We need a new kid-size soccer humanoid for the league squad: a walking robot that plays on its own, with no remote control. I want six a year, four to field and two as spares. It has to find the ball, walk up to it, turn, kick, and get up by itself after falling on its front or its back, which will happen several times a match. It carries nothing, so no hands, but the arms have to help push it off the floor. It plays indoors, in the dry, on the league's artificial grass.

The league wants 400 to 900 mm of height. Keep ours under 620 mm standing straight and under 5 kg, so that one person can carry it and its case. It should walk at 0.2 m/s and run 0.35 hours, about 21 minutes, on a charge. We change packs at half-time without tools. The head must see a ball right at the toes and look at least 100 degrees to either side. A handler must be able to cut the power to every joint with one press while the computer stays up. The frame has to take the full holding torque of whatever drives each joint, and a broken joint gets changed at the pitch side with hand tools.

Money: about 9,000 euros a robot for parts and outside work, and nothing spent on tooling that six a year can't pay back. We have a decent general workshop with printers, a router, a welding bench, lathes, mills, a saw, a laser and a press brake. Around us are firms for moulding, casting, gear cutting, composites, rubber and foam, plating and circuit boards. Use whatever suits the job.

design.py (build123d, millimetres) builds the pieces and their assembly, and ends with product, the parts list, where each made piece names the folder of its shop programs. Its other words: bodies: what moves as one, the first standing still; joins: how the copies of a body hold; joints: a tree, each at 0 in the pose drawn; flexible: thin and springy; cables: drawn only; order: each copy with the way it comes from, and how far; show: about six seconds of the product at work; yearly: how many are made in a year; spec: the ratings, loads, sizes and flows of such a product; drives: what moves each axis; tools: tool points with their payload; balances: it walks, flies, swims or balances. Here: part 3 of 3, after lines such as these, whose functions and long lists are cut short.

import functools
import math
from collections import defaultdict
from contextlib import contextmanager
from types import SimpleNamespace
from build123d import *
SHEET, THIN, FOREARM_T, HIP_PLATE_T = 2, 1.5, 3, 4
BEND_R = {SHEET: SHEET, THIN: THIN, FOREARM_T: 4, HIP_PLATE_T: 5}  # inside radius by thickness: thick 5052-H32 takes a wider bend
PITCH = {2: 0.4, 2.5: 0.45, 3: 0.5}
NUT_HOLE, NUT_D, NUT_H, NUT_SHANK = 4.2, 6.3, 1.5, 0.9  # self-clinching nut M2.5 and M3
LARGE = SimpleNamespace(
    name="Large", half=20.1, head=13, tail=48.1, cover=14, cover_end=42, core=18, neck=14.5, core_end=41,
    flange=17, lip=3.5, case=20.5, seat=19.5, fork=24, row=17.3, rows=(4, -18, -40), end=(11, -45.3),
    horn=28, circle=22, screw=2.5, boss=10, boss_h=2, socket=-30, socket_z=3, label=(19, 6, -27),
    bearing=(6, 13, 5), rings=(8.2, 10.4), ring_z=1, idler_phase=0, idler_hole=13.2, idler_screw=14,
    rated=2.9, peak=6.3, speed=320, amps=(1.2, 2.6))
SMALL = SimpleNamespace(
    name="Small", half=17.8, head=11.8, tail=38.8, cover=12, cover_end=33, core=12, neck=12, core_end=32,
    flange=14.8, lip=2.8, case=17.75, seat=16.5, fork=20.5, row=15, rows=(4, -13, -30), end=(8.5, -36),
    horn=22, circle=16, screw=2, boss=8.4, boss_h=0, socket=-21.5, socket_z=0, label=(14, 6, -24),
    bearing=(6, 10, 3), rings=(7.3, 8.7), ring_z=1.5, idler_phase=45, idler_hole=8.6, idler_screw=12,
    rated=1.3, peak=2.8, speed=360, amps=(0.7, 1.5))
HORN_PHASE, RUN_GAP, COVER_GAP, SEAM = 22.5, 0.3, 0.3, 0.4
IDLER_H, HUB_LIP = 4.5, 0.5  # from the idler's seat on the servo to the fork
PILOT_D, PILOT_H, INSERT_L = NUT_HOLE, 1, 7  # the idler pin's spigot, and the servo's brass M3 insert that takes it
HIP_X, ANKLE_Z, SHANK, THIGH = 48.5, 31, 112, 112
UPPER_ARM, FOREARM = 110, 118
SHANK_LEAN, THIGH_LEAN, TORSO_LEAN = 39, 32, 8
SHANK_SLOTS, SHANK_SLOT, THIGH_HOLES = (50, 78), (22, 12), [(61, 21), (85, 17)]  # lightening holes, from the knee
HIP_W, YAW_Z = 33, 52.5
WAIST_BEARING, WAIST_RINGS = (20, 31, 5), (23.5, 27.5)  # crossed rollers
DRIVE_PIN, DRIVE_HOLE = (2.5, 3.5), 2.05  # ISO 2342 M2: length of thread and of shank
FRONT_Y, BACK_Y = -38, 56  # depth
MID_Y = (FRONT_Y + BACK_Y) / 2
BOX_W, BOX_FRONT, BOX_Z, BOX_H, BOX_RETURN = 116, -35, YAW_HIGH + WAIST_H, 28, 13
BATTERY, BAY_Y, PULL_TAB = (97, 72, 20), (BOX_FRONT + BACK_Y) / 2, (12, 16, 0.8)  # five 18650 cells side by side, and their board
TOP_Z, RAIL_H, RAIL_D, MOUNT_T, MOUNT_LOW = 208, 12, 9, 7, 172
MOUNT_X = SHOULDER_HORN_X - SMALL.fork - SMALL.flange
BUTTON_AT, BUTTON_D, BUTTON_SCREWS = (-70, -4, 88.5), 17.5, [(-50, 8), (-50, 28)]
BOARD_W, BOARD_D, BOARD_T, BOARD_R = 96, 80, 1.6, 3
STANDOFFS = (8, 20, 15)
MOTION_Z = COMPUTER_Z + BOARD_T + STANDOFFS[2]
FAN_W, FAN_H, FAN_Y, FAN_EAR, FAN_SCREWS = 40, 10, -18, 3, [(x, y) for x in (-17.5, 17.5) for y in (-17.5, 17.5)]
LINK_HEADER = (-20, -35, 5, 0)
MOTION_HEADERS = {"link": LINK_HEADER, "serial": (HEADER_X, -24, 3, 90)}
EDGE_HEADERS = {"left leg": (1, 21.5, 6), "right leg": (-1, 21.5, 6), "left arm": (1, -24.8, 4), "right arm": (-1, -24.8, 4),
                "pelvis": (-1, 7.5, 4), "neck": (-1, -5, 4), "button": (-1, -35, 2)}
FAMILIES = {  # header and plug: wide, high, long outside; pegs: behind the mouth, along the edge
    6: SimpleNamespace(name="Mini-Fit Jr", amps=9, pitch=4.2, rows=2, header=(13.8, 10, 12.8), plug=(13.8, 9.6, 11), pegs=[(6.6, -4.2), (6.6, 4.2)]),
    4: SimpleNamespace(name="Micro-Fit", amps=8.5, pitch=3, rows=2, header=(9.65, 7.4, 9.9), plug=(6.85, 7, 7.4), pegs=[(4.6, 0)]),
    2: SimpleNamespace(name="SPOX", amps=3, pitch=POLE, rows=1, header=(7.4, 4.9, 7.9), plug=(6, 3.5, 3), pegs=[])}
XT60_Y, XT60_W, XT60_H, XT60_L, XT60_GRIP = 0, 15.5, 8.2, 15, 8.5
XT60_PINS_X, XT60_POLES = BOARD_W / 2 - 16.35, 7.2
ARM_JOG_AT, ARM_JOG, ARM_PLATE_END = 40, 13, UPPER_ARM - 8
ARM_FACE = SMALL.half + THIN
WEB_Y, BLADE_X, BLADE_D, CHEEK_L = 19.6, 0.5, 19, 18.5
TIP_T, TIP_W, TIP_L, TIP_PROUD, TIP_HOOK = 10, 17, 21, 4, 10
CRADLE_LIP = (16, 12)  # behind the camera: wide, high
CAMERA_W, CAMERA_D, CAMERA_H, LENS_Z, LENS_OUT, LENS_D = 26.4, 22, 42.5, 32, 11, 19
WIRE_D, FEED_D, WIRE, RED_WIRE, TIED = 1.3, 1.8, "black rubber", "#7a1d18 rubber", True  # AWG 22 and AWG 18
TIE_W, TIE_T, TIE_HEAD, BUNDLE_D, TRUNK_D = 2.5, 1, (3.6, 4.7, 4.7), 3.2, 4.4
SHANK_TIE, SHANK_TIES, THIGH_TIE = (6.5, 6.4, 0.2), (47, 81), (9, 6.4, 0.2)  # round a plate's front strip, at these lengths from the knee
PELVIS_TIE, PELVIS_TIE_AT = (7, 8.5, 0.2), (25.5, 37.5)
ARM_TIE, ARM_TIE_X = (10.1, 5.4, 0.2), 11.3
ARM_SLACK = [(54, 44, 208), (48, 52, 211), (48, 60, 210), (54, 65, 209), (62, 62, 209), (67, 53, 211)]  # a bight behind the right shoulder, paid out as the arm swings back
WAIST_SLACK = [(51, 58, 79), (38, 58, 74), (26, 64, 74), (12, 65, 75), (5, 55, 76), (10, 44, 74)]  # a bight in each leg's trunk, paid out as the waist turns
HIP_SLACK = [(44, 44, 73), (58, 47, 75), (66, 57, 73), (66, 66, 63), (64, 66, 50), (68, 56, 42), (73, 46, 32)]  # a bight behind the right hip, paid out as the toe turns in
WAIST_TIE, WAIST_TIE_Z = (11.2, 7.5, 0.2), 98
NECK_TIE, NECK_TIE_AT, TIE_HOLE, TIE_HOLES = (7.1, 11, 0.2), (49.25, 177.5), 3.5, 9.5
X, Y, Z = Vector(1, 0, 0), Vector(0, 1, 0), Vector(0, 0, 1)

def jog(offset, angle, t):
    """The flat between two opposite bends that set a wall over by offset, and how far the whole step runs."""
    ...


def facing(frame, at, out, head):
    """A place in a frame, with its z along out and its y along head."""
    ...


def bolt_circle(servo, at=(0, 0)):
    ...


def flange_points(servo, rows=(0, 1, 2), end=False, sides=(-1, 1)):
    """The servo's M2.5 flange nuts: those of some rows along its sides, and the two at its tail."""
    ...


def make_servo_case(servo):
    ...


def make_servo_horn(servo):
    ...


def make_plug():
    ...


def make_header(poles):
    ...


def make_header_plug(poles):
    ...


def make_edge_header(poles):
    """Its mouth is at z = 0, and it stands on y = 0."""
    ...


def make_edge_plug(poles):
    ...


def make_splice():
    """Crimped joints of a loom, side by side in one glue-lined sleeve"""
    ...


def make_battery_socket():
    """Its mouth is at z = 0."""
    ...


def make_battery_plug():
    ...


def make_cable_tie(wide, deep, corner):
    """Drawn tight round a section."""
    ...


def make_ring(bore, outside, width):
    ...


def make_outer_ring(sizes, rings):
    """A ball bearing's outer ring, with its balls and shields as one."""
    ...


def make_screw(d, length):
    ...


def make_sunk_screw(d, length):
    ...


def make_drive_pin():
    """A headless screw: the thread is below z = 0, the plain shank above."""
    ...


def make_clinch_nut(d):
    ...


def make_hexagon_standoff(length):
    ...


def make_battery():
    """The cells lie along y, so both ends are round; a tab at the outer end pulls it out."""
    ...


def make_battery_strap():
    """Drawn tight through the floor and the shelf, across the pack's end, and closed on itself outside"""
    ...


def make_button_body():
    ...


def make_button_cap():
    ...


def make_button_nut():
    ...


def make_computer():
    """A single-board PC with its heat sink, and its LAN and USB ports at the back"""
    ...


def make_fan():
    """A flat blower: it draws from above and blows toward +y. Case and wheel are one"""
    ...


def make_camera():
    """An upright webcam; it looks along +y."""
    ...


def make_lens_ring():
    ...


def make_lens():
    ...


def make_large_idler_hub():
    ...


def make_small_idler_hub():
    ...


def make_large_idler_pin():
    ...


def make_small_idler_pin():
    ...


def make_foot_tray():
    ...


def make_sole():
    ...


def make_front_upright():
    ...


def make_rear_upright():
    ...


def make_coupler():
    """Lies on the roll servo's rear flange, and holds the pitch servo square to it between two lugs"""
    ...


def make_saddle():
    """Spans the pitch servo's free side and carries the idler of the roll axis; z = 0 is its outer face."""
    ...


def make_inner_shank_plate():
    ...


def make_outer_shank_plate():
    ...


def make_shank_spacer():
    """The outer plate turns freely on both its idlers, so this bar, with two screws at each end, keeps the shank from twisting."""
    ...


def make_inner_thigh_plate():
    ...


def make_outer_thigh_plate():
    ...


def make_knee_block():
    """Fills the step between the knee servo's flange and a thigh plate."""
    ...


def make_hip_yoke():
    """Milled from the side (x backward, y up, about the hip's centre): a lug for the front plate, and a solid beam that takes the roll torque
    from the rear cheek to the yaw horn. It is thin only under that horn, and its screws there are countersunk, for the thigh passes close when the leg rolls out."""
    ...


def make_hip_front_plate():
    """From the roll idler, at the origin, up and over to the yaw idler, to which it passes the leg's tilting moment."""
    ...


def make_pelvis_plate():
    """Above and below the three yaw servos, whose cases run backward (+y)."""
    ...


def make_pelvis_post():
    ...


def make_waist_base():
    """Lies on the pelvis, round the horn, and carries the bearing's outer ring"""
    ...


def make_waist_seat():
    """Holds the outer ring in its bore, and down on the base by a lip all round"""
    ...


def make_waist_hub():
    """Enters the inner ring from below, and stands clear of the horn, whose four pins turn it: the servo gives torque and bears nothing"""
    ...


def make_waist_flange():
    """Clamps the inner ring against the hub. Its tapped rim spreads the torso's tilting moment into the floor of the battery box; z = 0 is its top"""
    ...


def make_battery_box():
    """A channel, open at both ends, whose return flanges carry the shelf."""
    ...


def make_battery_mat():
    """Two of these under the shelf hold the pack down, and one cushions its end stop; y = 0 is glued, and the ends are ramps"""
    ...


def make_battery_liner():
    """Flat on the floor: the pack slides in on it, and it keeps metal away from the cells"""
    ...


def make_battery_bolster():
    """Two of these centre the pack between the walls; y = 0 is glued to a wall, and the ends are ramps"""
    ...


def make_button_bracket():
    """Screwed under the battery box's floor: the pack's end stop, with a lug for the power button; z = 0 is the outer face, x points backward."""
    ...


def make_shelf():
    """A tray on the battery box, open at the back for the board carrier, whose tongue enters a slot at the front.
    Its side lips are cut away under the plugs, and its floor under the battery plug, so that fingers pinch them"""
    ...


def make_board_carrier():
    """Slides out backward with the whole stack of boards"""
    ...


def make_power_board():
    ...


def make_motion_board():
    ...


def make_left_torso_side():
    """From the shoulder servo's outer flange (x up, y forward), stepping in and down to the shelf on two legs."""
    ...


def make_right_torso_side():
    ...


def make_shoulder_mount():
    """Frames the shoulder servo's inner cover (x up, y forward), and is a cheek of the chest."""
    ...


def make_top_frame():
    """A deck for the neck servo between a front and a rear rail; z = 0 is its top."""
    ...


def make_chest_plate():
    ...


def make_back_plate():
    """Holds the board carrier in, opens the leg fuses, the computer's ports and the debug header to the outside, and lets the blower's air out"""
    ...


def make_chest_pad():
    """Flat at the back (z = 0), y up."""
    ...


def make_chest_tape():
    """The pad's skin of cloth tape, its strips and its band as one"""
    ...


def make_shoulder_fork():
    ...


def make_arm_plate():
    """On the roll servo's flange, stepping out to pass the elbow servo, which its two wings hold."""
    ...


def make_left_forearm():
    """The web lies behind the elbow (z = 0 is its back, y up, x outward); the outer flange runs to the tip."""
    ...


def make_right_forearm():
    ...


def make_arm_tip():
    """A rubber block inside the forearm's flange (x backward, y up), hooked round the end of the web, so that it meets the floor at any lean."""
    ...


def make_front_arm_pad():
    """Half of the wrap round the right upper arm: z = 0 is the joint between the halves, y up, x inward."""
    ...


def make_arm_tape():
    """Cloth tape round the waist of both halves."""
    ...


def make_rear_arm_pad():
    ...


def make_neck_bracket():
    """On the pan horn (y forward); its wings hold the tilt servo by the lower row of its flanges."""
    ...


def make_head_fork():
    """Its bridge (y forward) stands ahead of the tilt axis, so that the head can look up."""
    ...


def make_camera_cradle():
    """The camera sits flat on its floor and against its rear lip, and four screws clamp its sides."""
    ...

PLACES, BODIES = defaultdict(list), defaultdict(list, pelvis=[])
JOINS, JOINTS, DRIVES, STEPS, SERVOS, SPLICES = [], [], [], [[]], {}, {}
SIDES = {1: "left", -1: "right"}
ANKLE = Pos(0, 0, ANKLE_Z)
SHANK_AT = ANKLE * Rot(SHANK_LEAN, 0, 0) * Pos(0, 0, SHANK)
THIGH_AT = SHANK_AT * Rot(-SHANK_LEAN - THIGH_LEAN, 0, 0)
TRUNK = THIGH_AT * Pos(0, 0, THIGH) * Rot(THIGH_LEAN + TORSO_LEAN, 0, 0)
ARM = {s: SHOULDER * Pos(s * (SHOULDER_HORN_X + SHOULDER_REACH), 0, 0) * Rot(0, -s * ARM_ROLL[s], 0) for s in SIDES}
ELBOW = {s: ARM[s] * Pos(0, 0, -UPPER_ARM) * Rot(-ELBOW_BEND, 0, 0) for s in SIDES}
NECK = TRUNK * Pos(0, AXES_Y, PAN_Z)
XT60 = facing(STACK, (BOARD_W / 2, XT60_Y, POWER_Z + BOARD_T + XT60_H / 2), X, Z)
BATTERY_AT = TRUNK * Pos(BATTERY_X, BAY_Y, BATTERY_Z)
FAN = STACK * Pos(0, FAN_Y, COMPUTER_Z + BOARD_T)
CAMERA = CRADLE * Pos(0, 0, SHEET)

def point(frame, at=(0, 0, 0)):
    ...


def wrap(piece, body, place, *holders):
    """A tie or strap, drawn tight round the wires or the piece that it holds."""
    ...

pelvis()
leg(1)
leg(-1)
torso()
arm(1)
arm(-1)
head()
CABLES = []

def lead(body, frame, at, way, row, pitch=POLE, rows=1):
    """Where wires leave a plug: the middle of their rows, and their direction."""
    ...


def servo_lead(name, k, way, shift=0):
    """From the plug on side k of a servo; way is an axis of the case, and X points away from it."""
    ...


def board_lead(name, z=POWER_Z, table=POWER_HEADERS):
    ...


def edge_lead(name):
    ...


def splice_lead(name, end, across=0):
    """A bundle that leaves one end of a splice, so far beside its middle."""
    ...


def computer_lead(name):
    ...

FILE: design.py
def via(body, frame, s, *points):
    """Points on a loom's way, mirrored for the right side; one that ends in TIED carries a cable tie."""
    return [SimpleNamespace(body=body, at=Vector(point(frame, (s * x, y, z))), tied=bool(tied)) for x, y, z, *tied in points]


def loom(start, stops, end, finishes=(WIRE,) * 4, d=WIRE_D, ribbon=False, feeds=0):
    """Single wires from plug to plug, gathered between into a bundle, or side by side as a ribbon; the first feeds of them are heavy."""
    points, wide = [start, *stops, end], FEED_D if feeds else d
    chords = [(b.at - a.at).normalized() for a, b in zip(points, points[1:])]
    ways = [start.way, *((a + b).normalized() for a, b in zip(chords, chords[1:])), -end.way]
    rows = [start.row]
    for a, b in zip(ways, ways[1:]):
        rows.append(rows[-1] - (a + b) * (rows[-1].dot(b) / (1 + a.dot(b))))
    twist = math.degrees(math.atan(rows[-1].cross(end.row).dot(ways[-1]) / (rows[-1].dot(end.row) or 1e-9)))
    rows = [row.rotate(Axis((0, 0, 0), way), twist * k / (len(points) - 1)) for k, (row, way) in enumerate(zip(rows, ways))]
    for n, finish in enumerate(finishes):
        place, layer, through = n - (len(finishes) - 1) / 2, (n % 2 - 0.5) * (len(finishes) > 1), []
        paired = Vector((place - layer) / 2, layer)
        bundled = paired.normalized() * wide / 2 / math.sin(math.pi / len(finishes)) if layer else paired
        seated = lambda plug: (Vector(place, 0) if plug.rows == 1 else paired) * (plug.pitch or wide)
        for k, (p, way, row) in enumerate(zip(points, ways, rows)):
            plug = start if k < 2 else end if k > len(points) - 3 else None
            spot = seated(p) if p is start or p is end else seated(plug or start) if ribbon else (seated(plug) + bundled) / 2 if plug else bundled
            through.append([p.body, [round(v, 2) for v in p.at + row * spot.X + way.cross(row) * spot.Y], [round(v, 3) for v in way]])
        CABLES.append({"d": FEED_D if n < feeds else d, "finish": finish, "through": through})
    for p, way in zip(stops, ways[1:]):
        if p.tied:
            wrap("Trunk tie" if feeds else "Cable tie", p.body, Plane(p.at, (X * p.at.X).cross(way), way).location)


def down_the_back(s, x):
    """Through the tie at a rear corner of the battery box."""
    return via("torso", TRUNK, s, *((x, BACK_Y + y, WAIST_TIE_Z + z) for y, z in ((3, 7), (2.8, 0), (3, -7))))


def plate_tie(piece, size, body, frame, s, y, z, plate):
    """Ties a trunk to the outer face of a leg's outer plate, round the strip in front of a lightening hole. Gives the trunk's way through it, downward."""
    wrap(piece, body, facing(frame, (s * (LARGE.fork + size[1] / 2 - 0.02), y, z), Z, X * s), plate)
    return via(body, frame, s, *((LARGE.fork + (SHEET + size[1]) / 2, y, z + k) for k in (3, -3)))


def wire_leg(s):
    """One trunk runs down the outer side, from splice to splice. It is held on every link but the hip fork, with slack for each joint between,
    and crosses the plane of the leg's plates only where they never swing. Behind the pelvis it stays inside the hip yoke's reach."""
    side, copy = SIDES[s], 1 if s > 0 else 2
    hip, thigh, shank, ankle = (f"{side} {link}" for link in ("hip", "thigh", "shank", "ankle"))
    at_ankle, at_shank, at_thigh, at_hip = (Pos(s * HIP_X, 0, 0) * f for f in (ANKLE, SHANK_AT, THIGH_AT, TRUNK))
    corner = TRUNK * Pos(s * (BOX_W / 2 - WAIST_TIE[0] / 2 + 0.1), BACK_Y - SHEET + WAIST_TIE[1] / 2 - 0.02, WAIST_TIE_Z)
    wrap("Waist tie", "torso", corner, "Battery box-1")
    (x, y), top = PELVIS_TIE_AT, YAW_Z + SMALL.flange
    edge = facing(TRUNK, (s * x, y + TIE_HOLE / 2 + PELVIS_TIE[0] / 2 - 0.7, top + PELVIS_TIE[1] / 2 - 0.02), X, Z)
    wrap("Pelvis tie", "pelvis", edge, "Pelvis plate-2")
    loop = {1: [(46, 47, 76), (64, 48, 79), (77, 45, 73), (77, 43, 57), (72, 43, 40)], -1: HIP_SLACK}
    loom(edge_lead(f"{side} leg"),
         via("torso", TRUNK, s, (68, 35.5, 127.5), (69.5, 42.5, 126.5), (66, 54.5, 121), (62.5, 58, 114.5)) + down_the_back(s, 54.5)
         + via("pelvis", TRUNK, s, *WAIST_SLACK, (x, 42, 73), (x + 6, 42.3, 73), *loop[s])
         + via(hip, at_hip, s, (22.5, 44, 18), (20.6, 44, 4)), splice_lead(hip, -1, -2 * s), (WIRE,) * 6, feeds=4)
    loom(splice_lead(hip, -1, 2.9 * s),
         via(hip, at_hip, s, (23, 37.5, 0.5), (26.5, 33, 3)) + via(thigh, at_thigh, s, (33.5, 14, 116), (34, -3, 111, TIED), (31, -11.5, 99))
         + plate_tie("Thigh tie", THIGH_TIE, thigh, at_thigh, s, -12.8, THIGH_HOLES[1][0], f"Outer thigh plate-{copy}"), splice_lead(thigh, 1), feeds=2)
    loom(splice_lead(thigh, -1, -2.8 * s), via(thigh, at_thigh, s, (29, -20, 45), (27, -25, 36), (20, -25.5, 30.5, TIED), (10, -21, 30)), servo_lead(f"{side} knee", -s, -Z))
    upper, lower = (plate_tie("Shank tie", SHANK_TIE, shank, at_shank, s, -(SHANK_SLOT[1] + SHANK_TIE[0]) / 2 + 0.05, -z, f"Outer shank plate-{copy}") for z in SHANK_TIES)
    loom(splice_lead(thigh, -1, 2.2 * s),
         via(thigh, at_thigh, s, (31, -13, 43), (34, -19, 27), (37, -15, 13), (34.5, -9, 2)) + via(shank, at_shank, s, (30.5, -15, -12), (29, -14, -28)) + upper + lower
         + via(shank, at_shank, s, (29.5, -14.5, -95), (36.5, -24, -93))
         + via(ankle, at_ankle, s, (36.5, -42.5, 22.5), (32, -53, 18, TIED), (30.5, -56, 4), (29.5, -52, -7), (24.5, -46.5, -9), (21, -41.5, -3.5)), splice_lead(ankle, -1), feeds=2)
    across = [(19, -45, 31), (16.5, -44.5, 41), (9, -43.5, 45.5), (-3, -43.5, 45.5), (-12, -44, 45.5), (-16.5, -44.7, 41.5)]
    beside = [(20, -38, 31), (20, -35, 42), (21.5, -23.5, 48.5), (20.3, -8, 46), (19.5, 14, 46), (14.5, 20.5, 48.5), (6, 20, 45.5)]
    over = [(19, -38.5, 31), (16.5, -37, 42), (8, -33, 50.5, TIED), (0, -19, 54), (-3, 0, 54), (-3, 13, 51), (-3, 17, 44)]
    for body, frame, way in ((hip, at_hip * Rot(180, 0, 0), beside), (ankle, at_ankle, over)):  # clear of where the blocks meet in a full squat
        loom(splice_lead(body, 1, -2.5 * s), via(body, frame, s, *across), servo_lead(f"{body} roll", s, -Y))
        loom(splice_lead(body, 1, 2.5 * s), via(body, frame, s, *way), servo_lead(f"{body} pitch", s, -Y))


def wire_arm(s):
    """A wide loop outside the shoulder gives slack for pitch and roll."""
    side, front = SIDES[s], MID_Y + EDGE_HEADERS[f"{SIDES[s]} arm"][1]
    shoulder, upper = f"{side} shoulder", f"{side} upper arm"
    loom(edge_lead(f"{side} arm"),
         via("torso", TRUNK, s, (61, front, 129.5), (62.5, front - 0.5, 137), (57, front + 2, 147), (57, -4, 160), (60, 16, 166), (59, 36, 168), (58.2, 41, 176)),
         splice_lead(f"{side} arm", -1, -2.5 * s), feeds=2)
    loom(splice_lead(f"{side} arm", -1, 2.5 * s), via("torso", TRUNK, s, (53.5, 39.5, 180.5)), servo_lead(f"{side} shoulder pitch", -s, -Y))
    loop = {1: via("torso", TRUNK, s, (57, 43, 208), (66, 53, 208), (80, 50, 211)) + via(shoulder, TRUNK, s, (104, 40, 210))
            + via(upper, ARM[s], s, (24, 28, 16), (33, 20, 27), (39.5, 10, 22), (37.5, 6, 12, TIED), (32, 2, -5)),
            -1: via("torso", TRUNK, s, *ARM_SLACK, (79, 48, 214)) + via(shoulder, TRUNK, s, (89, 36, 229, TIED), (103, 27, 232))
            + via(upper, ARM[s], s, (26, 14, 33), (45, 10, 24), (50, 7, 12), (43, 4, -3, TIED))}
    loom(splice_lead(f"{side} arm", 1), loop[s] + via(upper, ARM[s], s, (26, 0, -16)), servo_lead(f"{side} shoulder roll", s, X, 2))
    loom(servo_lead(f"{side} shoulder roll", -s, -Y), via(upper, ARM[s], s, (-13.5, -3, -35), (-11.5, -13.2, -43), (-11, -15.1, -50), (-9, -16.2, -59), (0, -14.7, -74)),
         servo_lead(f"{side} elbow", -s, -Y))
    if s > 0:  # two ties through the hole in the front plate's slope
        run = jog(ARM_FACE - SMALL.flange, ARM_JOG, THIN)[1]
        slope = ARM[s] * Pos(0, -(ARM_FACE + SMALL.flange + THIN) / 2, -ARM_JOG_AT - run / 2) * Rot(-ARM_JOG, 0, 0)
        for k in SIDES:
            wrap("Arm tie", upper, slope * Pos(k * ARM_TIE_X, (ARM_TIE[1] - THIN) / 2 - 0.02, 0), "Arm plate-1")

def wire_trunk():
    """Pelvis and neck chains, and the leads of camera, computer, blower, motion board, button and battery"""
    loom(edge_lead("pelvis"),
         via("torso", TRUNK, -1, (61.5, 16.5, 130.5), (62, 19, 137.5), (56.5, 27, 142.5), (54, 42, 140), (51, 54, 131), (49.2, 58.5, 118)) + down_the_back(-1, 49)
         + via("pelvis", TRUNK, -1, (46, 62, 78), (47, 60, 62), (43, 58, 49), (30, 55, 46), (22, 45, 48), (15, 41, 50)), splice_lead("pelvis", -1, 2.5), feeds=2)
    loom(splice_lead("pelvis", -1, -2.5), via("pelvis", TRUNK, -1, (17, 40.5, 55), (28, 39.5, 54.5), (33, 34, 53)), servo_lead("right hip yaw", 1, -Y))
    loom(splice_lead("pelvis", 1, -2.5), via("pelvis", TRUNK, 1, (17, 41.5, 55.5), (28, 40, 55), (33, 34, 53)), servo_lead("left hip yaw", -1, -Y))
    loom(splice_lead("pelvis", 1, 2.5), via("pelvis", TRUNK, 1, (12, 39.5, 54.5)), servo_lead("waist", -1, -Y))
    loom(edge_lead("neck"),
         via("torso", TRUNK, -1, (60.5, 4.5, 129.5), (61, 6.5, 137), (57, 14, 147), (53, 28, 159), (48, 37, 165), (38, 38, 167), (25, 42, 173), (18, 46, 183), (15.3, 41, 190)),
         servo_lead("neck pan", 1, -Y))
    x, (y, z) = MOUNT_X + 2, NECK_TIE_AT  # the head's two leads rise behind the left shoulder, outside the sweep of the neck
    wrap("Neck tie", "torso", facing(TRUNK, (MOUNT_X - MOUNT_T + NECK_TIE[1] / 2 - 0.02, y, z), Z, X), "Shoulder mount-1")
    loom(servo_lead("neck pan", -1, -Y),
         via("torso", TRUNK, 1, (15.3, 41, 190), (18, 47, 183), (23, 50, 171), (31, 51, 164.5), (39.5, 51, 165.5), *((x, y + 1.6, z + k) for k in (-5.5, 0, 5.5)),
             (47, 57, 197), (51, 69, 214), (44, 70, 230))
         + via("neck", NECK, 1, (37, 50, 35), (35, 38, 41, TIED), (29, 28, 44.5), (18, 22, 44), (10.5, 21.5, 40.7)), servo_lead("neck tilt", -1, -Z))
    loom(lead("head", CAMERA, (0, -CAMERA_D / 2, CRADLE_LIP[1] + 2), -Y, X), via("neck", NECK, 1, (4, 25, 60), (10, 56, 52), (21, 70, 27))
         + via("torso", TRUNK, 1, (38, 64, 216), (45.5, 48.5, 199), (x, y - 1.9, z + 9), (x, y - 1.9, z), (x + 1.3, y - 1.9, z - 7), (50, 45.5, 163), (61, 37, 158.5), (62, 26.5, 154.5), (54, 21, 148.5)),
         computer_lead("camera"), [WIRE], 2.6)
    loom(board_lead("computer"), via("torso", TRUNK, 1, (46.5, 43.3, 136), (53, 41.5, 140), (53, 40, 145)),
         computer_lead("supply"), [WIRE, RED_WIRE, WIRE], ribbon=True)
    loom(lead("torso", FAN, (-FAN_W / 2 + 1, 0, FAN_EAR + 1.5), -X, Y, 1.2), via("torso", TRUNK, -1, (28, -6, 148.5), (36, 3, 153), (46, 7, 155), (52, 12, 152.5), (51, 15, 148.5)),
         computer_lead("fan"), [RED_WIRE, WIRE], 1, ribbon=True)
    loom(board_lead("serial", MOTION_Z, MOTION_HEADERS), via("torso", TRUNK, 1, (47, -15, 175.5), (52, -14, 175), (52.5, -8, 165), (52, -2, 152)),
         computer_lead("serial"), [WIRE] * 3, 1, ribbon=True)
    x, front = LINK_HEADER[0], MID_Y - BOARD_D / 2 - 3.5
    loom(board_lead("link"), via("torso", TRUNK, 1, (x, front + 5, 137.5), (x, front, 144), (x, front, 169.5), (x, front + 4.2, 174)),
         board_lead("link", MOTION_Z, MOTION_HEADERS), [WIRE] * 5, 1, ribbon=True)
    loom(edge_lead("button"), via("torso", TRUNK, -1, (59, -25, 125), (65, -18, 120), (66, 4, 108), (68, 28, 102), (70, 28, 91)),
         lead("torso", facing(TRUNK, BUTTON_AT, -Y, Z), (0, 0, -23), -Z, X, 5), [RED_WIRE] * 2)
    loom(lead("torso", XT60, (0, 0, XT60_GRIP), Z, X, XT60_POLES),  # it swings forward, clear of the arm, and leaves the plug's top and underside to the fingers
         via("torso", TRUNK, 1, (67, 1.5, 126), (68, -11, 123), (65.5, -21.5, 114), (61.5, -22, 102.5), (52.5, -18, 97)),
         lead("torso", BATTERY_AT, (BATTERY[0] / 2, -27, BATTERY[2] / 2), X, Y, 3.2), [RED_WIRE, WIRE], 2.8)


for hand in SIDES:
    wire_leg(hand)
    wire_arm(hand)
wire_trunk()


def copies(name, piece):
    return [place * piece for place in PLACES[name]]


if __name__ == "__main__":
    assembly = Compound(children=[
        *copies("Pelvis plate", make_pelvis_plate()),  # Pelvis plate
        *copies("Small servo", make_servo_case(SMALL)),  # Small servo
        *copies("Small horn", make_servo_horn(SMALL)),  # Small horn
        *copies("Bus plug", make_plug()),  # Bus plug
        *copies("Splice", make_splice()),  # Splice
        *copies("Drive pin", make_drive_pin()),  # Drive pin
        *copies("Small idler hub", make_small_idler_hub()),  # Small idler hub
        *copies("Small bearing outer ring", make_outer_ring(SMALL.bearing, SMALL.rings)),  # Small bearing outer ring
        *copies("Small bearing inner ring", make_ring(SMALL.bearing[0], SMALL.rings[0], SMALL.bearing[2])),  # Small bearing inner ring
        *copies("Small idler pin", make_small_idler_pin()),  # Small idler pin
        *copies("Pelvis post", make_pelvis_post()),  # Pelvis post
        *copies("Waist seat", make_waist_seat()),  # Waist seat
        *copies("Waist base", make_waist_base()),  # Waist base
        *copies("Waist bearing outer ring", make_outer_ring(WAIST_BEARING, WAIST_RINGS)),  # Waist bearing outer ring
        *copies("Waist bearing inner ring", make_ring(WAIST_BEARING[0], WAIST_RINGS[0], WAIST_BEARING[2])),  # Waist bearing inner ring
        *copies("Waist hub", make_waist_hub()),  # Waist hub
        *copies("Waist flange", make_waist_flange()),  # Waist flange
        *copies("Hip yoke", make_hip_yoke()),  # Hip yoke
        *copies("Clinch nut M2.5", make_clinch_nut(2.5)),  # Clinch nut M2.5
        *copies("Large servo", make_servo_case(LARGE)),  # Large servo
        *copies("Large horn", make_servo_horn(LARGE)),  # Large horn
        *copies("Coupler", make_coupler()),  # Coupler
        *copies("Large idler hub", make_large_idler_hub()),  # Large idler hub
        *copies("Large bearing outer ring", make_outer_ring(LARGE.bearing, LARGE.rings)),  # Large bearing outer ring
        *copies("Large bearing inner ring", make_ring(LARGE.bearing[0], LARGE.rings[0], LARGE.bearing[2])),  # Large bearing inner ring
        *copies("Large idler pin", make_large_idler_pin()),  # Large idler pin
        *copies("Saddle", make_saddle()),  # Saddle
        *copies("Clinch nut M3", make_clinch_nut(3)),  # Clinch nut M3
        *copies("Front upright", make_front_upright()),  # Front upright
        *copies("Rear upright", make_rear_upright()),  # Rear upright
        *copies("Foot tray", make_foot_tray()),  # Foot tray
        *copies("Sole", make_sole()),  # Sole
        *copies("Inner shank plate", make_inner_shank_plate()),  # Inner shank plate
        *copies("Shank spacer", make_shank_spacer()),  # Shank spacer
        *copies("Outer shank plate", make_outer_shank_plate()),  # Outer shank plate
        *copies("Knee block", make_knee_block()),  # Knee block
        *copies("Inner thigh plate", make_inner_thigh_plate()),  # Inner thigh plate
        *copies("Outer thigh plate", make_outer_thigh_plate()),  # Outer thigh plate
        *copies("Hip front plate", make_hip_front_plate()),  # Hip front plate
        *copies("Battery box", make_battery_box()),  # Battery box
        *copies("Battery mat", make_battery_mat()),  # Battery mat
        *copies("Battery bolster", make_battery_bolster()),  # Battery bolster
        *copies("Battery liner", make_battery_liner()),  # Battery liner
        *copies("Button bracket", make_button_bracket()),  # Button bracket
        *copies("Button", make_button_body()),  # Button
        *copies("Button cap", make_button_cap()),  # Button cap
        *copies("Button nut", make_button_nut()),  # Button nut
        *copies("Shelf", make_shelf()),  # Shelf
        *copies("Shoulder mount", make_shoulder_mount()),  # Shoulder mount
        *copies("Left torso side", make_left_torso_side()),  # Left torso side
        *copies("Right torso side", make_right_torso_side()),  # Right torso side
        *copies("Top frame", make_top_frame()),  # Top frame
        *copies("Board carrier", make_board_carrier()),  # Board carrier
        *copies("Clinch standoff", make_ring(3, NUT_HOLE, STANDOFFS[0])),  # Clinch standoff
        *copies("Power board", make_power_board()),  # Power board
        *copies("Battery socket", make_battery_socket()),  # Battery socket
        *copies("Header 6-pole", make_edge_header(6)),  # Header 6-pole
        *copies("Header plug 6-pole", make_edge_plug(6)),  # Header plug 6-pole
        *copies("Header 4-pole", make_edge_header(4)),  # Header 4-pole
        *copies("Header plug 4-pole", make_edge_plug(4)),  # Header plug 4-pole
        *copies("Header 3-pole", make_header(3)),  # Header 3-pole
        *copies("Header plug 3-pole", make_header_plug(3)),  # Header plug 3-pole
        *copies("Header 2-pole", make_edge_header(2)),  # Header 2-pole
        *copies("Header plug 2-pole", make_edge_plug(2)),  # Header plug 2-pole
        *copies("Header 5-pole", make_header(5)),  # Header 5-pole
        *copies("Header plug 5-pole", make_header_plug(5)),  # Header plug 5-pole
        *copies("Long standoff", make_hexagon_standoff(STANDOFFS[1])),  # Long standoff
        *copies("Computer", make_computer()),  # Computer
        *copies("Fan", make_fan()),  # Fan
        *copies("Short standoff", make_hexagon_standoff(STANDOFFS[2])),  # Short standoff
        *copies("Motion board", make_motion_board()),  # Motion board
        *copies("Back plate", make_back_plate()),  # Back plate
        *copies("Chest plate", make_chest_plate()),  # Chest plate
        *copies("Chest pad", make_chest_pad()),  # Chest pad
        *copies("Chest tape", make_chest_tape()),  # Chest tape
        *copies("Battery", make_battery()),  # Battery
        *copies("Battery strap", make_battery_strap()),  # Battery strap
        *copies("Battery plug", make_battery_plug()),  # Battery plug
        *copies("Shoulder fork", make_shoulder_fork()),  # Shoulder fork
        *copies("Arm plate", make_arm_plate()),  # Arm plate
        *copies("Left forearm", make_left_forearm()),  # Left forearm
        *copies("Arm tip", make_arm_tip()),  # Arm tip
        *copies("Right forearm", make_right_forearm()),  # Right forearm
        *copies("Front arm pad", make_front_arm_pad()),  # Front arm pad
        *copies("Rear arm pad", make_rear_arm_pad()),  # Rear arm pad
        *copies("Arm tape", make_arm_tape()),  # Arm tape
        *copies("Neck bracket", make_neck_bracket()),  # Neck bracket
        *copies("Head fork", make_head_fork()),  # Head fork
        *copies("Camera cradle", make_camera_cradle()),  # Camera cradle
        *copies("Camera", make_camera()),  # Camera
        *copies("Lens ring", make_lens_ring()),  # Lens ring
        *copies("Lens", make_lens()),  # Lens
        *copies("Cable tie", make_cable_tie(BUNDLE_D, BUNDLE_D, BUNDLE_D / 2 - 0.1)),  # Cable tie
        *copies("Trunk tie", make_cable_tie(TRUNK_D, TRUNK_D, TRUNK_D / 2 - 0.1)),  # Trunk tie
        *copies("Shank tie", make_cable_tie(*SHANK_TIE)),  # Shank tie
        *copies("Thigh tie", make_cable_tie(*THIGH_TIE)),  # Thigh tie
        *copies("Pelvis tie", make_cable_tie(*PELVIS_TIE)),  # Pelvis tie
        *copies("Arm tie", make_cable_tie(*ARM_TIE)),  # Arm tie
        *copies("Waist tie", make_cable_tie(*WAIST_TIE)),  # Waist tie
        *copies("Neck tie", make_cable_tie(*NECK_TIE)),  # Neck tie
        *copies("Countersunk screw M2x6", make_sunk_screw(2, 6)),  # Countersunk screw M2x6
        *copies("Countersunk screw M2.5x5", make_sunk_screw(2.5, 5)),  # Countersunk screw M2.5x5
        *copies("Countersunk screw M2.5x6", make_sunk_screw(2.5, 6)),  # Countersunk screw M2.5x6
        *copies("Countersunk screw M2.5x8", make_sunk_screw(2.5, 8)),  # Countersunk screw M2.5x8
        *copies("Countersunk screw M3x10", make_sunk_screw(3, 10)),  # Countersunk screw M3x10
        *copies("Screw M2x5", make_screw(2, 5)),  # Screw M2x5
        *copies("Screw M2x6", make_screw(2, 6)),  # Screw M2x6
        *copies("Screw M2x8", make_screw(2, 8)),  # Screw M2x8
        *copies("Screw M2.5x5", make_screw(2.5, 5)),  # Screw M2.5x5
        *copies("Screw M2.5x6", make_screw(2.5, 6)),  # Screw M2.5x6
        *copies("Screw M2.5x8", make_screw(2.5, 8)),  # Screw M2.5x8
        *copies("Screw M2.5x12", make_screw(2.5, 12)),  # Screw M2.5x12
        *copies("Screw M2.5x16", make_screw(2.5, 16)),  # Screw M2.5x16
        *copies("Screw M2.5x20", make_screw(2.5, 20)),  # Screw M2.5x20
        *copies("Screw M3x6", make_screw(3, 6)),  # Screw M3x6
        *copies("Screw M3x8", make_screw(3, 8)),  # Screw M3x8
        *copies("Screw M3x12", make_screw(3, 12)),  # Screw M3x12
        *copies("Screw M3x14", make_screw(3, 14)),  # Screw M3x14
    ])


def made(material, finish, *names):
    return {name: {"folder": name.lower().replace(" ", "_"), "material": material, "finish": finish} for name in names}


def thread(d, start, end, male=False, pitch=None):
    return {"male": male, "d": d, "pitch": pitch or PITCH[d], "from": list(start), "to": list(end)}


def bought(name, material, finish, grams, *threads):
    return {"bought": name, "material": material, "finish": finish, "grams": grams, **({"threads": list(threads)} if threads else {})}


def servo_pieces(s, model, grams, horn_grams):
    name = f"bus servo {model}, RS-485, {s.peak} N m holding at {s.amps[1]} A, {s.rated} N m continuous at {s.amps[0]} A"
    pilot = IDLER_H - s.fork + PILOT_H
    nuts = [thread(2.5, (x, y, k * s.flange), (x, y, k * (s.flange - s.lip - 2))) for x, y in flange_points(s, end=True) for k in (1, -1)]
    return {
        f"{s.name} servo": bought(name, "pa6, glass-filled", "#1d1e20 plastic", grams - horn_grams, *nuts, thread(3, (0, 0, pilot + 0.2), (0, 0, pilot + INSERT_L))),
        f"{s.name} horn": bought(name, "aluminium", "aluminium", horn_grams, *[thread(s.screw, (x, y, s.fork), (x, y, s.seat + RUN_GAP)) for x, y in bolt_circle(s)]),
    }


def look(pan, tilt):
    return {"neck pan": pan, "neck tilt": tilt}


def arms(swing, roll, elbow, raised=0):
    """swing: the left arm forward, the right one back."""
    return {f"{side} {name}": v for s, side in SIDES.items() for name, v in (("shoulder pitch", raised + s * swing), ("shoulder roll", roll), ("elbow", elbow))}


def foot(s, ahead, up=0, roll=0, yaw=0):
    """A leg's angles for a level foot, so far from its place in the crouch."""
    thigh, shank = math.radians(THIGH_LEAN), math.radians(SHANK_LEAN)
    ahead, down = ahead + THIGH * math.sin(thigh) - SHANK * math.sin(shank), THIGH * math.cos(thigh) + SHANK * math.cos(shank) - up
    line, half_knee = math.degrees(math.atan2(ahead, down)), math.degrees(math.acos(math.hypot(ahead, down) / (THIGH + SHANK)))
    hip, ankle = half_knee + line - THIGH_LEAN, half_knee - line - SHANK_LEAN
    angles = {"hip yaw": yaw, "hip roll": roll, "hip pitch": hip, "knee": hip + ankle, "ankle pitch": ankle, "ankle roll": -roll}
    return {f"{SIDES[s]} {name}": round(v, 1) + 0.0 for name, v in angles.items()}


BLACK, WHITE, YELLOW = "#17181a anodised", "#e8e6da plastic", "#d8b41e plastic"
WEBCAM = "USB webcam 640 x 480, 30 frames a second, 5 V 0.25 A"
CROSSED_ROLLERS = "slim crossed roller bearing CRBT205, 20 x 31 x 5, static 1.3 kN and 16 N m"
BUTTON = "latching mushroom push button 12 mm, 2 A 36 V"

product = {
    "name": "TH-MOS kid-size soccer humanoid robot",
    "yearly": 6,
    "pieces": {
        **made("aluminium 5052-H32", BLACK, "Foot tray", "Front upright", "Rear upright", "Saddle", "Hip front plate", "Battery box",
               "Button bracket", "Shelf", "Board carrier", "Left torso side", "Right torso side", "Chest plate", "Back plate", "Shoulder fork", "Arm plate",
               "Left forearm", "Right forearm", "Neck bracket", "Head fork", "Camera cradle"),
        **made("aluminium 6061-T6", BLACK, "Inner shank plate", "Outer shank plate", "Inner thigh plate", "Outer thigh plate", "Pelvis plate", "Pelvis post",
               "Coupler", "Knee block", "Shank spacer", "Hip yoke", "Waist base", "Waist seat", "Waist hub", "Waist flange", "Shoulder mount", "Top frame"),
        **made("aluminium 6061-T6", "aluminium", "Large idler hub", "Small idler hub"),
        **made("stainless steel 303", "stainless steel", "Large idler pin", "Small idler pin"),
        **made("rubber", "#2f62b0 rubber", "Sole"),
        **made("rubber", "black rubber", "Arm tip"),
        **made("foam", "#1f2020 foam", "Chest pad", "Battery mat", "Battery bolster"),
        **made("foam", "#2e302d foam", "Front arm pad", "Rear arm pad"),
        **made("PET", "black plastic", "Battery liner"),
        **made("FR4", "green", "Power board", "Motion board"),
        **servo_pieces(LARGE, "RX-64, 200:1, 12 to 21 V", 125, 8),
        **servo_pieces(SMALL, "RX-28, 193:1, 12 to 16 V", 72, 4),
        "Bus plug": bought("keyed crimp plug SPOX, 4 poles at 2.5 mm, 3 A", "pa66", WHITE, 0.5),
        **{f"Header {n}-pole": bought(f"keyed board header SPOX, {n} poles at 2.5 mm, 3 A", "pa66", WHITE, 0.1 * n) for n in (3, 5)},
        **{f"Header plug {n}-pole": bought(f"keyed crimp plug SPOX, {n} poles at 2.5 mm, 3 A", "pa66", WHITE, 0.1 * n) for n in (3, 5)},
        **{f"{piece} {n}-pole": bought(f"keyed {kind} {f.name}, {n} poles at {f.pitch} mm, {f.amps} A", "pa66", finish, grams)
           for n, finish, grams in ((6, WHITE, 2.8), (4, "black plastic", 0.8), (2, WHITE, 0.2)) for f in [FAMILIES[n]]
           for piece, kind in (("Header", "side-entry board header"), ("Header plug", "crimp plug"))},
        "Splice": bought("crimp splices for AWG 22 to 18, 10 A, in glue-lined heat-shrink sleeve", "polyolefin", "black rubber", 1.5),
        **{f"{where} tie": bought("cable tie 2.5 x 100", "pa66", WHITE, 0.1) for where in ("Cable", "Trunk")},
        **{f"{where} tie": bought("cable tie 2.5 x 100", "pa66", WHITE, 0.2) for where in ("Arm", "Waist", "Neck", "Shank", "Thigh", "Pelvis")},
        **{f"{where} tape": {**bought("black cloth tape, 0.3 thick", "fabric", "#232426 fabric", grams), "flexible": True} for where, grams in (("Chest", 2), ("Arm", 0.8))},
        "Battery socket": bought("XT60PW board connector, 2 poles, 30 A", "pa66", YELLOW, 3),
        "Battery plug": bought("XT60 lead connector, 2 poles, 30 A", "pa66", YELLOW, 3),
        "Large bearing outer ring": {"bought": "BEARING 686"},
        "Large bearing inner ring": {"bought": "BEARING 686"},
        "Small bearing outer ring": bought("ball bearing MR106-ZZ, 6 x 10 x 3", "bearing steel", "ground steel", 0.5),
        "Small bearing inner ring": bought("ball bearing MR106-ZZ, 6 x 10 x 3", "bearing steel", "ground steel", 0.3),
        "Waist bearing outer ring": bought(CROSSED_ROLLERS, "bearing steel", "ground steel", 9.5),
        "Waist bearing inner ring": bought(CROSSED_ROLLERS, "bearing steel", "ground steel", 4.6),
        "Drive pin": bought("slotted headless screw with shank, ISO 2342 M2 x 6", "stainless steel 304", "stainless steel", 0.14, thread(2, (0, 0, 0), (0, 0, -DRIVE_PIN[0]), True)),
        "Camera": bought(WEBCAM, "ABS", "#232425 plastic", 55),
        "Lens ring": bought(WEBCAM, "ABS", "chrome", 1),
        "Lens": bought(WEBCAM, "glass", "#0c1214 plastic", 2),
        "Computer": bought("single-board PC with heat sink, pin headers and wireless LAN, 5 V 10 W", "FR4", "#2c5a34 plastic", 180,
                           *[thread(2, (x, y + FAN_Y, BOARD_T), (x, y + FAN_Y, -BOARD_T)) for x, y in FAN_SCREWS]),
        "Fan": bought("blower fan 40 x 40 x 10, 5 V 0.5 W, 3.5 m3/h", "PBT", "black plastic", 11),
        # The pack's own board balances the cells, reads their thermistor, and cuts out on overload; it resets by itself.
        "Battery": bought("lithium-ion pack 5S1P of 18650 cells, 18.5 V 3000 mAh 30 A, with protection board, thermistor, pull tab and XT60 lead",
                          "lithium-ion", "#202226 plastic", 270),
        "Battery strap": {**bought("back-to-back hook-and-loop strap 16 x 160", "fabric", "black fabric", 3), "flexible": True},
        "Button": bought(BUTTON, "stainless steel 304", "black plastic", 5, thread(12, (0, 0, 0), (0, 0, -12), True, 0.75)),
        "Button cap": bought(BUTTON, "PC", "#1c62c4 plastic", 1.5),
        "Button nut": bought("panel nut M12 x 0.75", "brass", "black plastic", 1.1, thread(12, (0, 0, 0), (0, 0, 3), False, 0.75)),
        "Clinch nut M2.5": {"bought": "CLINCH M2.5"},
        "Clinch nut M3": {"bought": "CLINCH M3"},
        "Clinch standoff": {"bought": f"STANDOFF M3x{STANDOFFS[0]}"},
        **{f"{which} standoff": bought(f"nickel-plated board pillar M3, {length} long, with a stud of 6", "brass", "nickel", grams,
                                       thread(3, (0, 0, 0), (0, 0, -6), True), thread(3, (0, 0, length), (0, 0, length - 6)))
           for which, length, grams in (("Long", STANDOFFS[1], 4.45), ("Short", STANDOFFS[2], 3.35))},
        # Every screw is set with medium thread locker.
        **{name: {"bought": name.replace("Countersunk screw", "ISO10642"), "finish": "stainless steel"} for name in PLACES if name.startswith("Countersunk")},
        **{name: {"bought": name.replace("Screw", "ISO7045"), "finish": "stainless steel"} for name in PLACES if name.startswith("Screw")},
    },
    "bodies": dict(BODIES),
    "joins": JOINS,
    "joints": JOINTS,
    # The swinging hip needs 1.2 N m at 250 degrees a second, where the servo gives 1.4.
    "drives": DRIVES,
    "tools": [{"on": f"Arm tip-{k}", "at": point(ELBOW[s], (s * (SMALL.fork - TIP_T / 2), WEB_Y - BEND_R[FOREARM_T] - TIP_W / 2, -FOREARM)), "payload_kg": 0}
              for k, s in enumerate(SIDES, 1)],  # it has no hands, and carries nothing
    "balances": True,
    # Rails, all from the 5S pack (18.5 V, charged to 20.5 V, 30 A) through the XT60 and the power board's 30 A fuse. A servo has its own
    # driver, potentiometer and stall guard; its four wires are ground, supply and the RS-485 pair. There are no brakes.
    # The currents are those of a whole chain in stall. Trunks of AWG 18 end in splices, so a 3 A bus plug carries one large servo (2.6 A) or two small ones (3 A).
    #   20 V, the pack itself, an 8 A fuse and 5.2 A a side: header "leg" (9 A), first pair - hip splice - hip roll, hip pitch
    #   20 V, the pack itself, an 8 A fuse and 7.8 A a side: header "leg", second pair - hip splice - knee splice - knee; on to the ankle splice - ankle roll, ankle pitch
    #   15 V, a 5 A converter and 4.5 A a side: header "arm" (8.5 A) - shoulder splice - shoulder pitch, shoulder roll - elbow
    #   15 V, a 5 A converter, 4.5 A: header "pelvis" (8.5 A) - pelvis splice - waist, left hip yaw, right hip yaw
    #   15 V, a 5 A converter, 3 A: header "neck" (8.5 A) - neck pan - neck tilt
    #   5 V, a 5 A converter, 2.6 A: header "computer" - computer - blower by its header "fan", camera by its USB lead; header "link" - motion board
    #   3.3 V, the motion board's regulator, 0.2 A: controller, inertial unit, RS-485 driver (to all chains by "link"), RS-232 driver ("serial" - computer)
    # Braking current of the legs goes back into the pack; that of the 15 V rails into a shunt, which holds them under 16 V.
    # The blue button (header "button") holds the gates of three MOSFETs: open, it cuts the 20 V and 15 V rails, and leaves 5 V on.
    "cables": CABLES,
    "order": STEPS[0],
    "show": [
        {"move": {**look(55, 10), **arms(0, 12, 35)}, "seconds": 0.6},
        {"move": look(-50, 25), "seconds": 0.6},
        {"move": {**look(-8, 45), **foot(1, 5, 28, roll=4, yaw=6), **foot(-1, -5), **arms(-12, 12, 45), "waist": 6}, "seconds": 0.4},
        {"move": {**foot(1, 32), **foot(-1, -32), **arms(-28, 12, 45), "waist": 10}, "seconds": 0.4},
        {"move": {**foot(1, -5), **foot(-1, 5, 28, roll=4, yaw=6), **arms(12, 12, 45), "waist": -6}, "seconds": 0.4},
        {"move": {**foot(1, -32), **foot(-1, 32), **arms(28, 12, 45), "waist": -10}, "seconds": 0.4},
        {"move": {**foot(1, 5, 28, roll=9, yaw=10), **foot(-1, -5), **arms(0, 20, 45), "waist": 0}, "seconds": 0.4},
        {"move": {**look(-15, 55), **foot(1, 0), **foot(-1, -60, 36, roll=9, yaw=14), **arms(-35, 35, 50), "waist": -18}, "seconds": 0.7},
        {"move": {**foot(-1, 110, 38, roll=3, yaw=4), **arms(45, 35, 50), "waist": 20}, "seconds": 0.4},
        {"move": {**look(0, -20), **foot(-1, 0), **arms(0, 40, 60, raised=130), "waist": 0}, "seconds": 0.8},
        {"move": {**look(0, 0), **arms(0, 12, 10)}, "seconds": 0.7},
        {"move": arms(0, 0, 0), "seconds": 0.3},
    ],
    "spec": {"grams": 4500, "volts": 18.5, "run_hours": 0.35,
             "loads": [{"joint": f"left {name}", "newton_metres": s.peak} for name, s in (("hip roll", LARGE), ("knee", LARGE), ("elbow", SMALL))]},
}
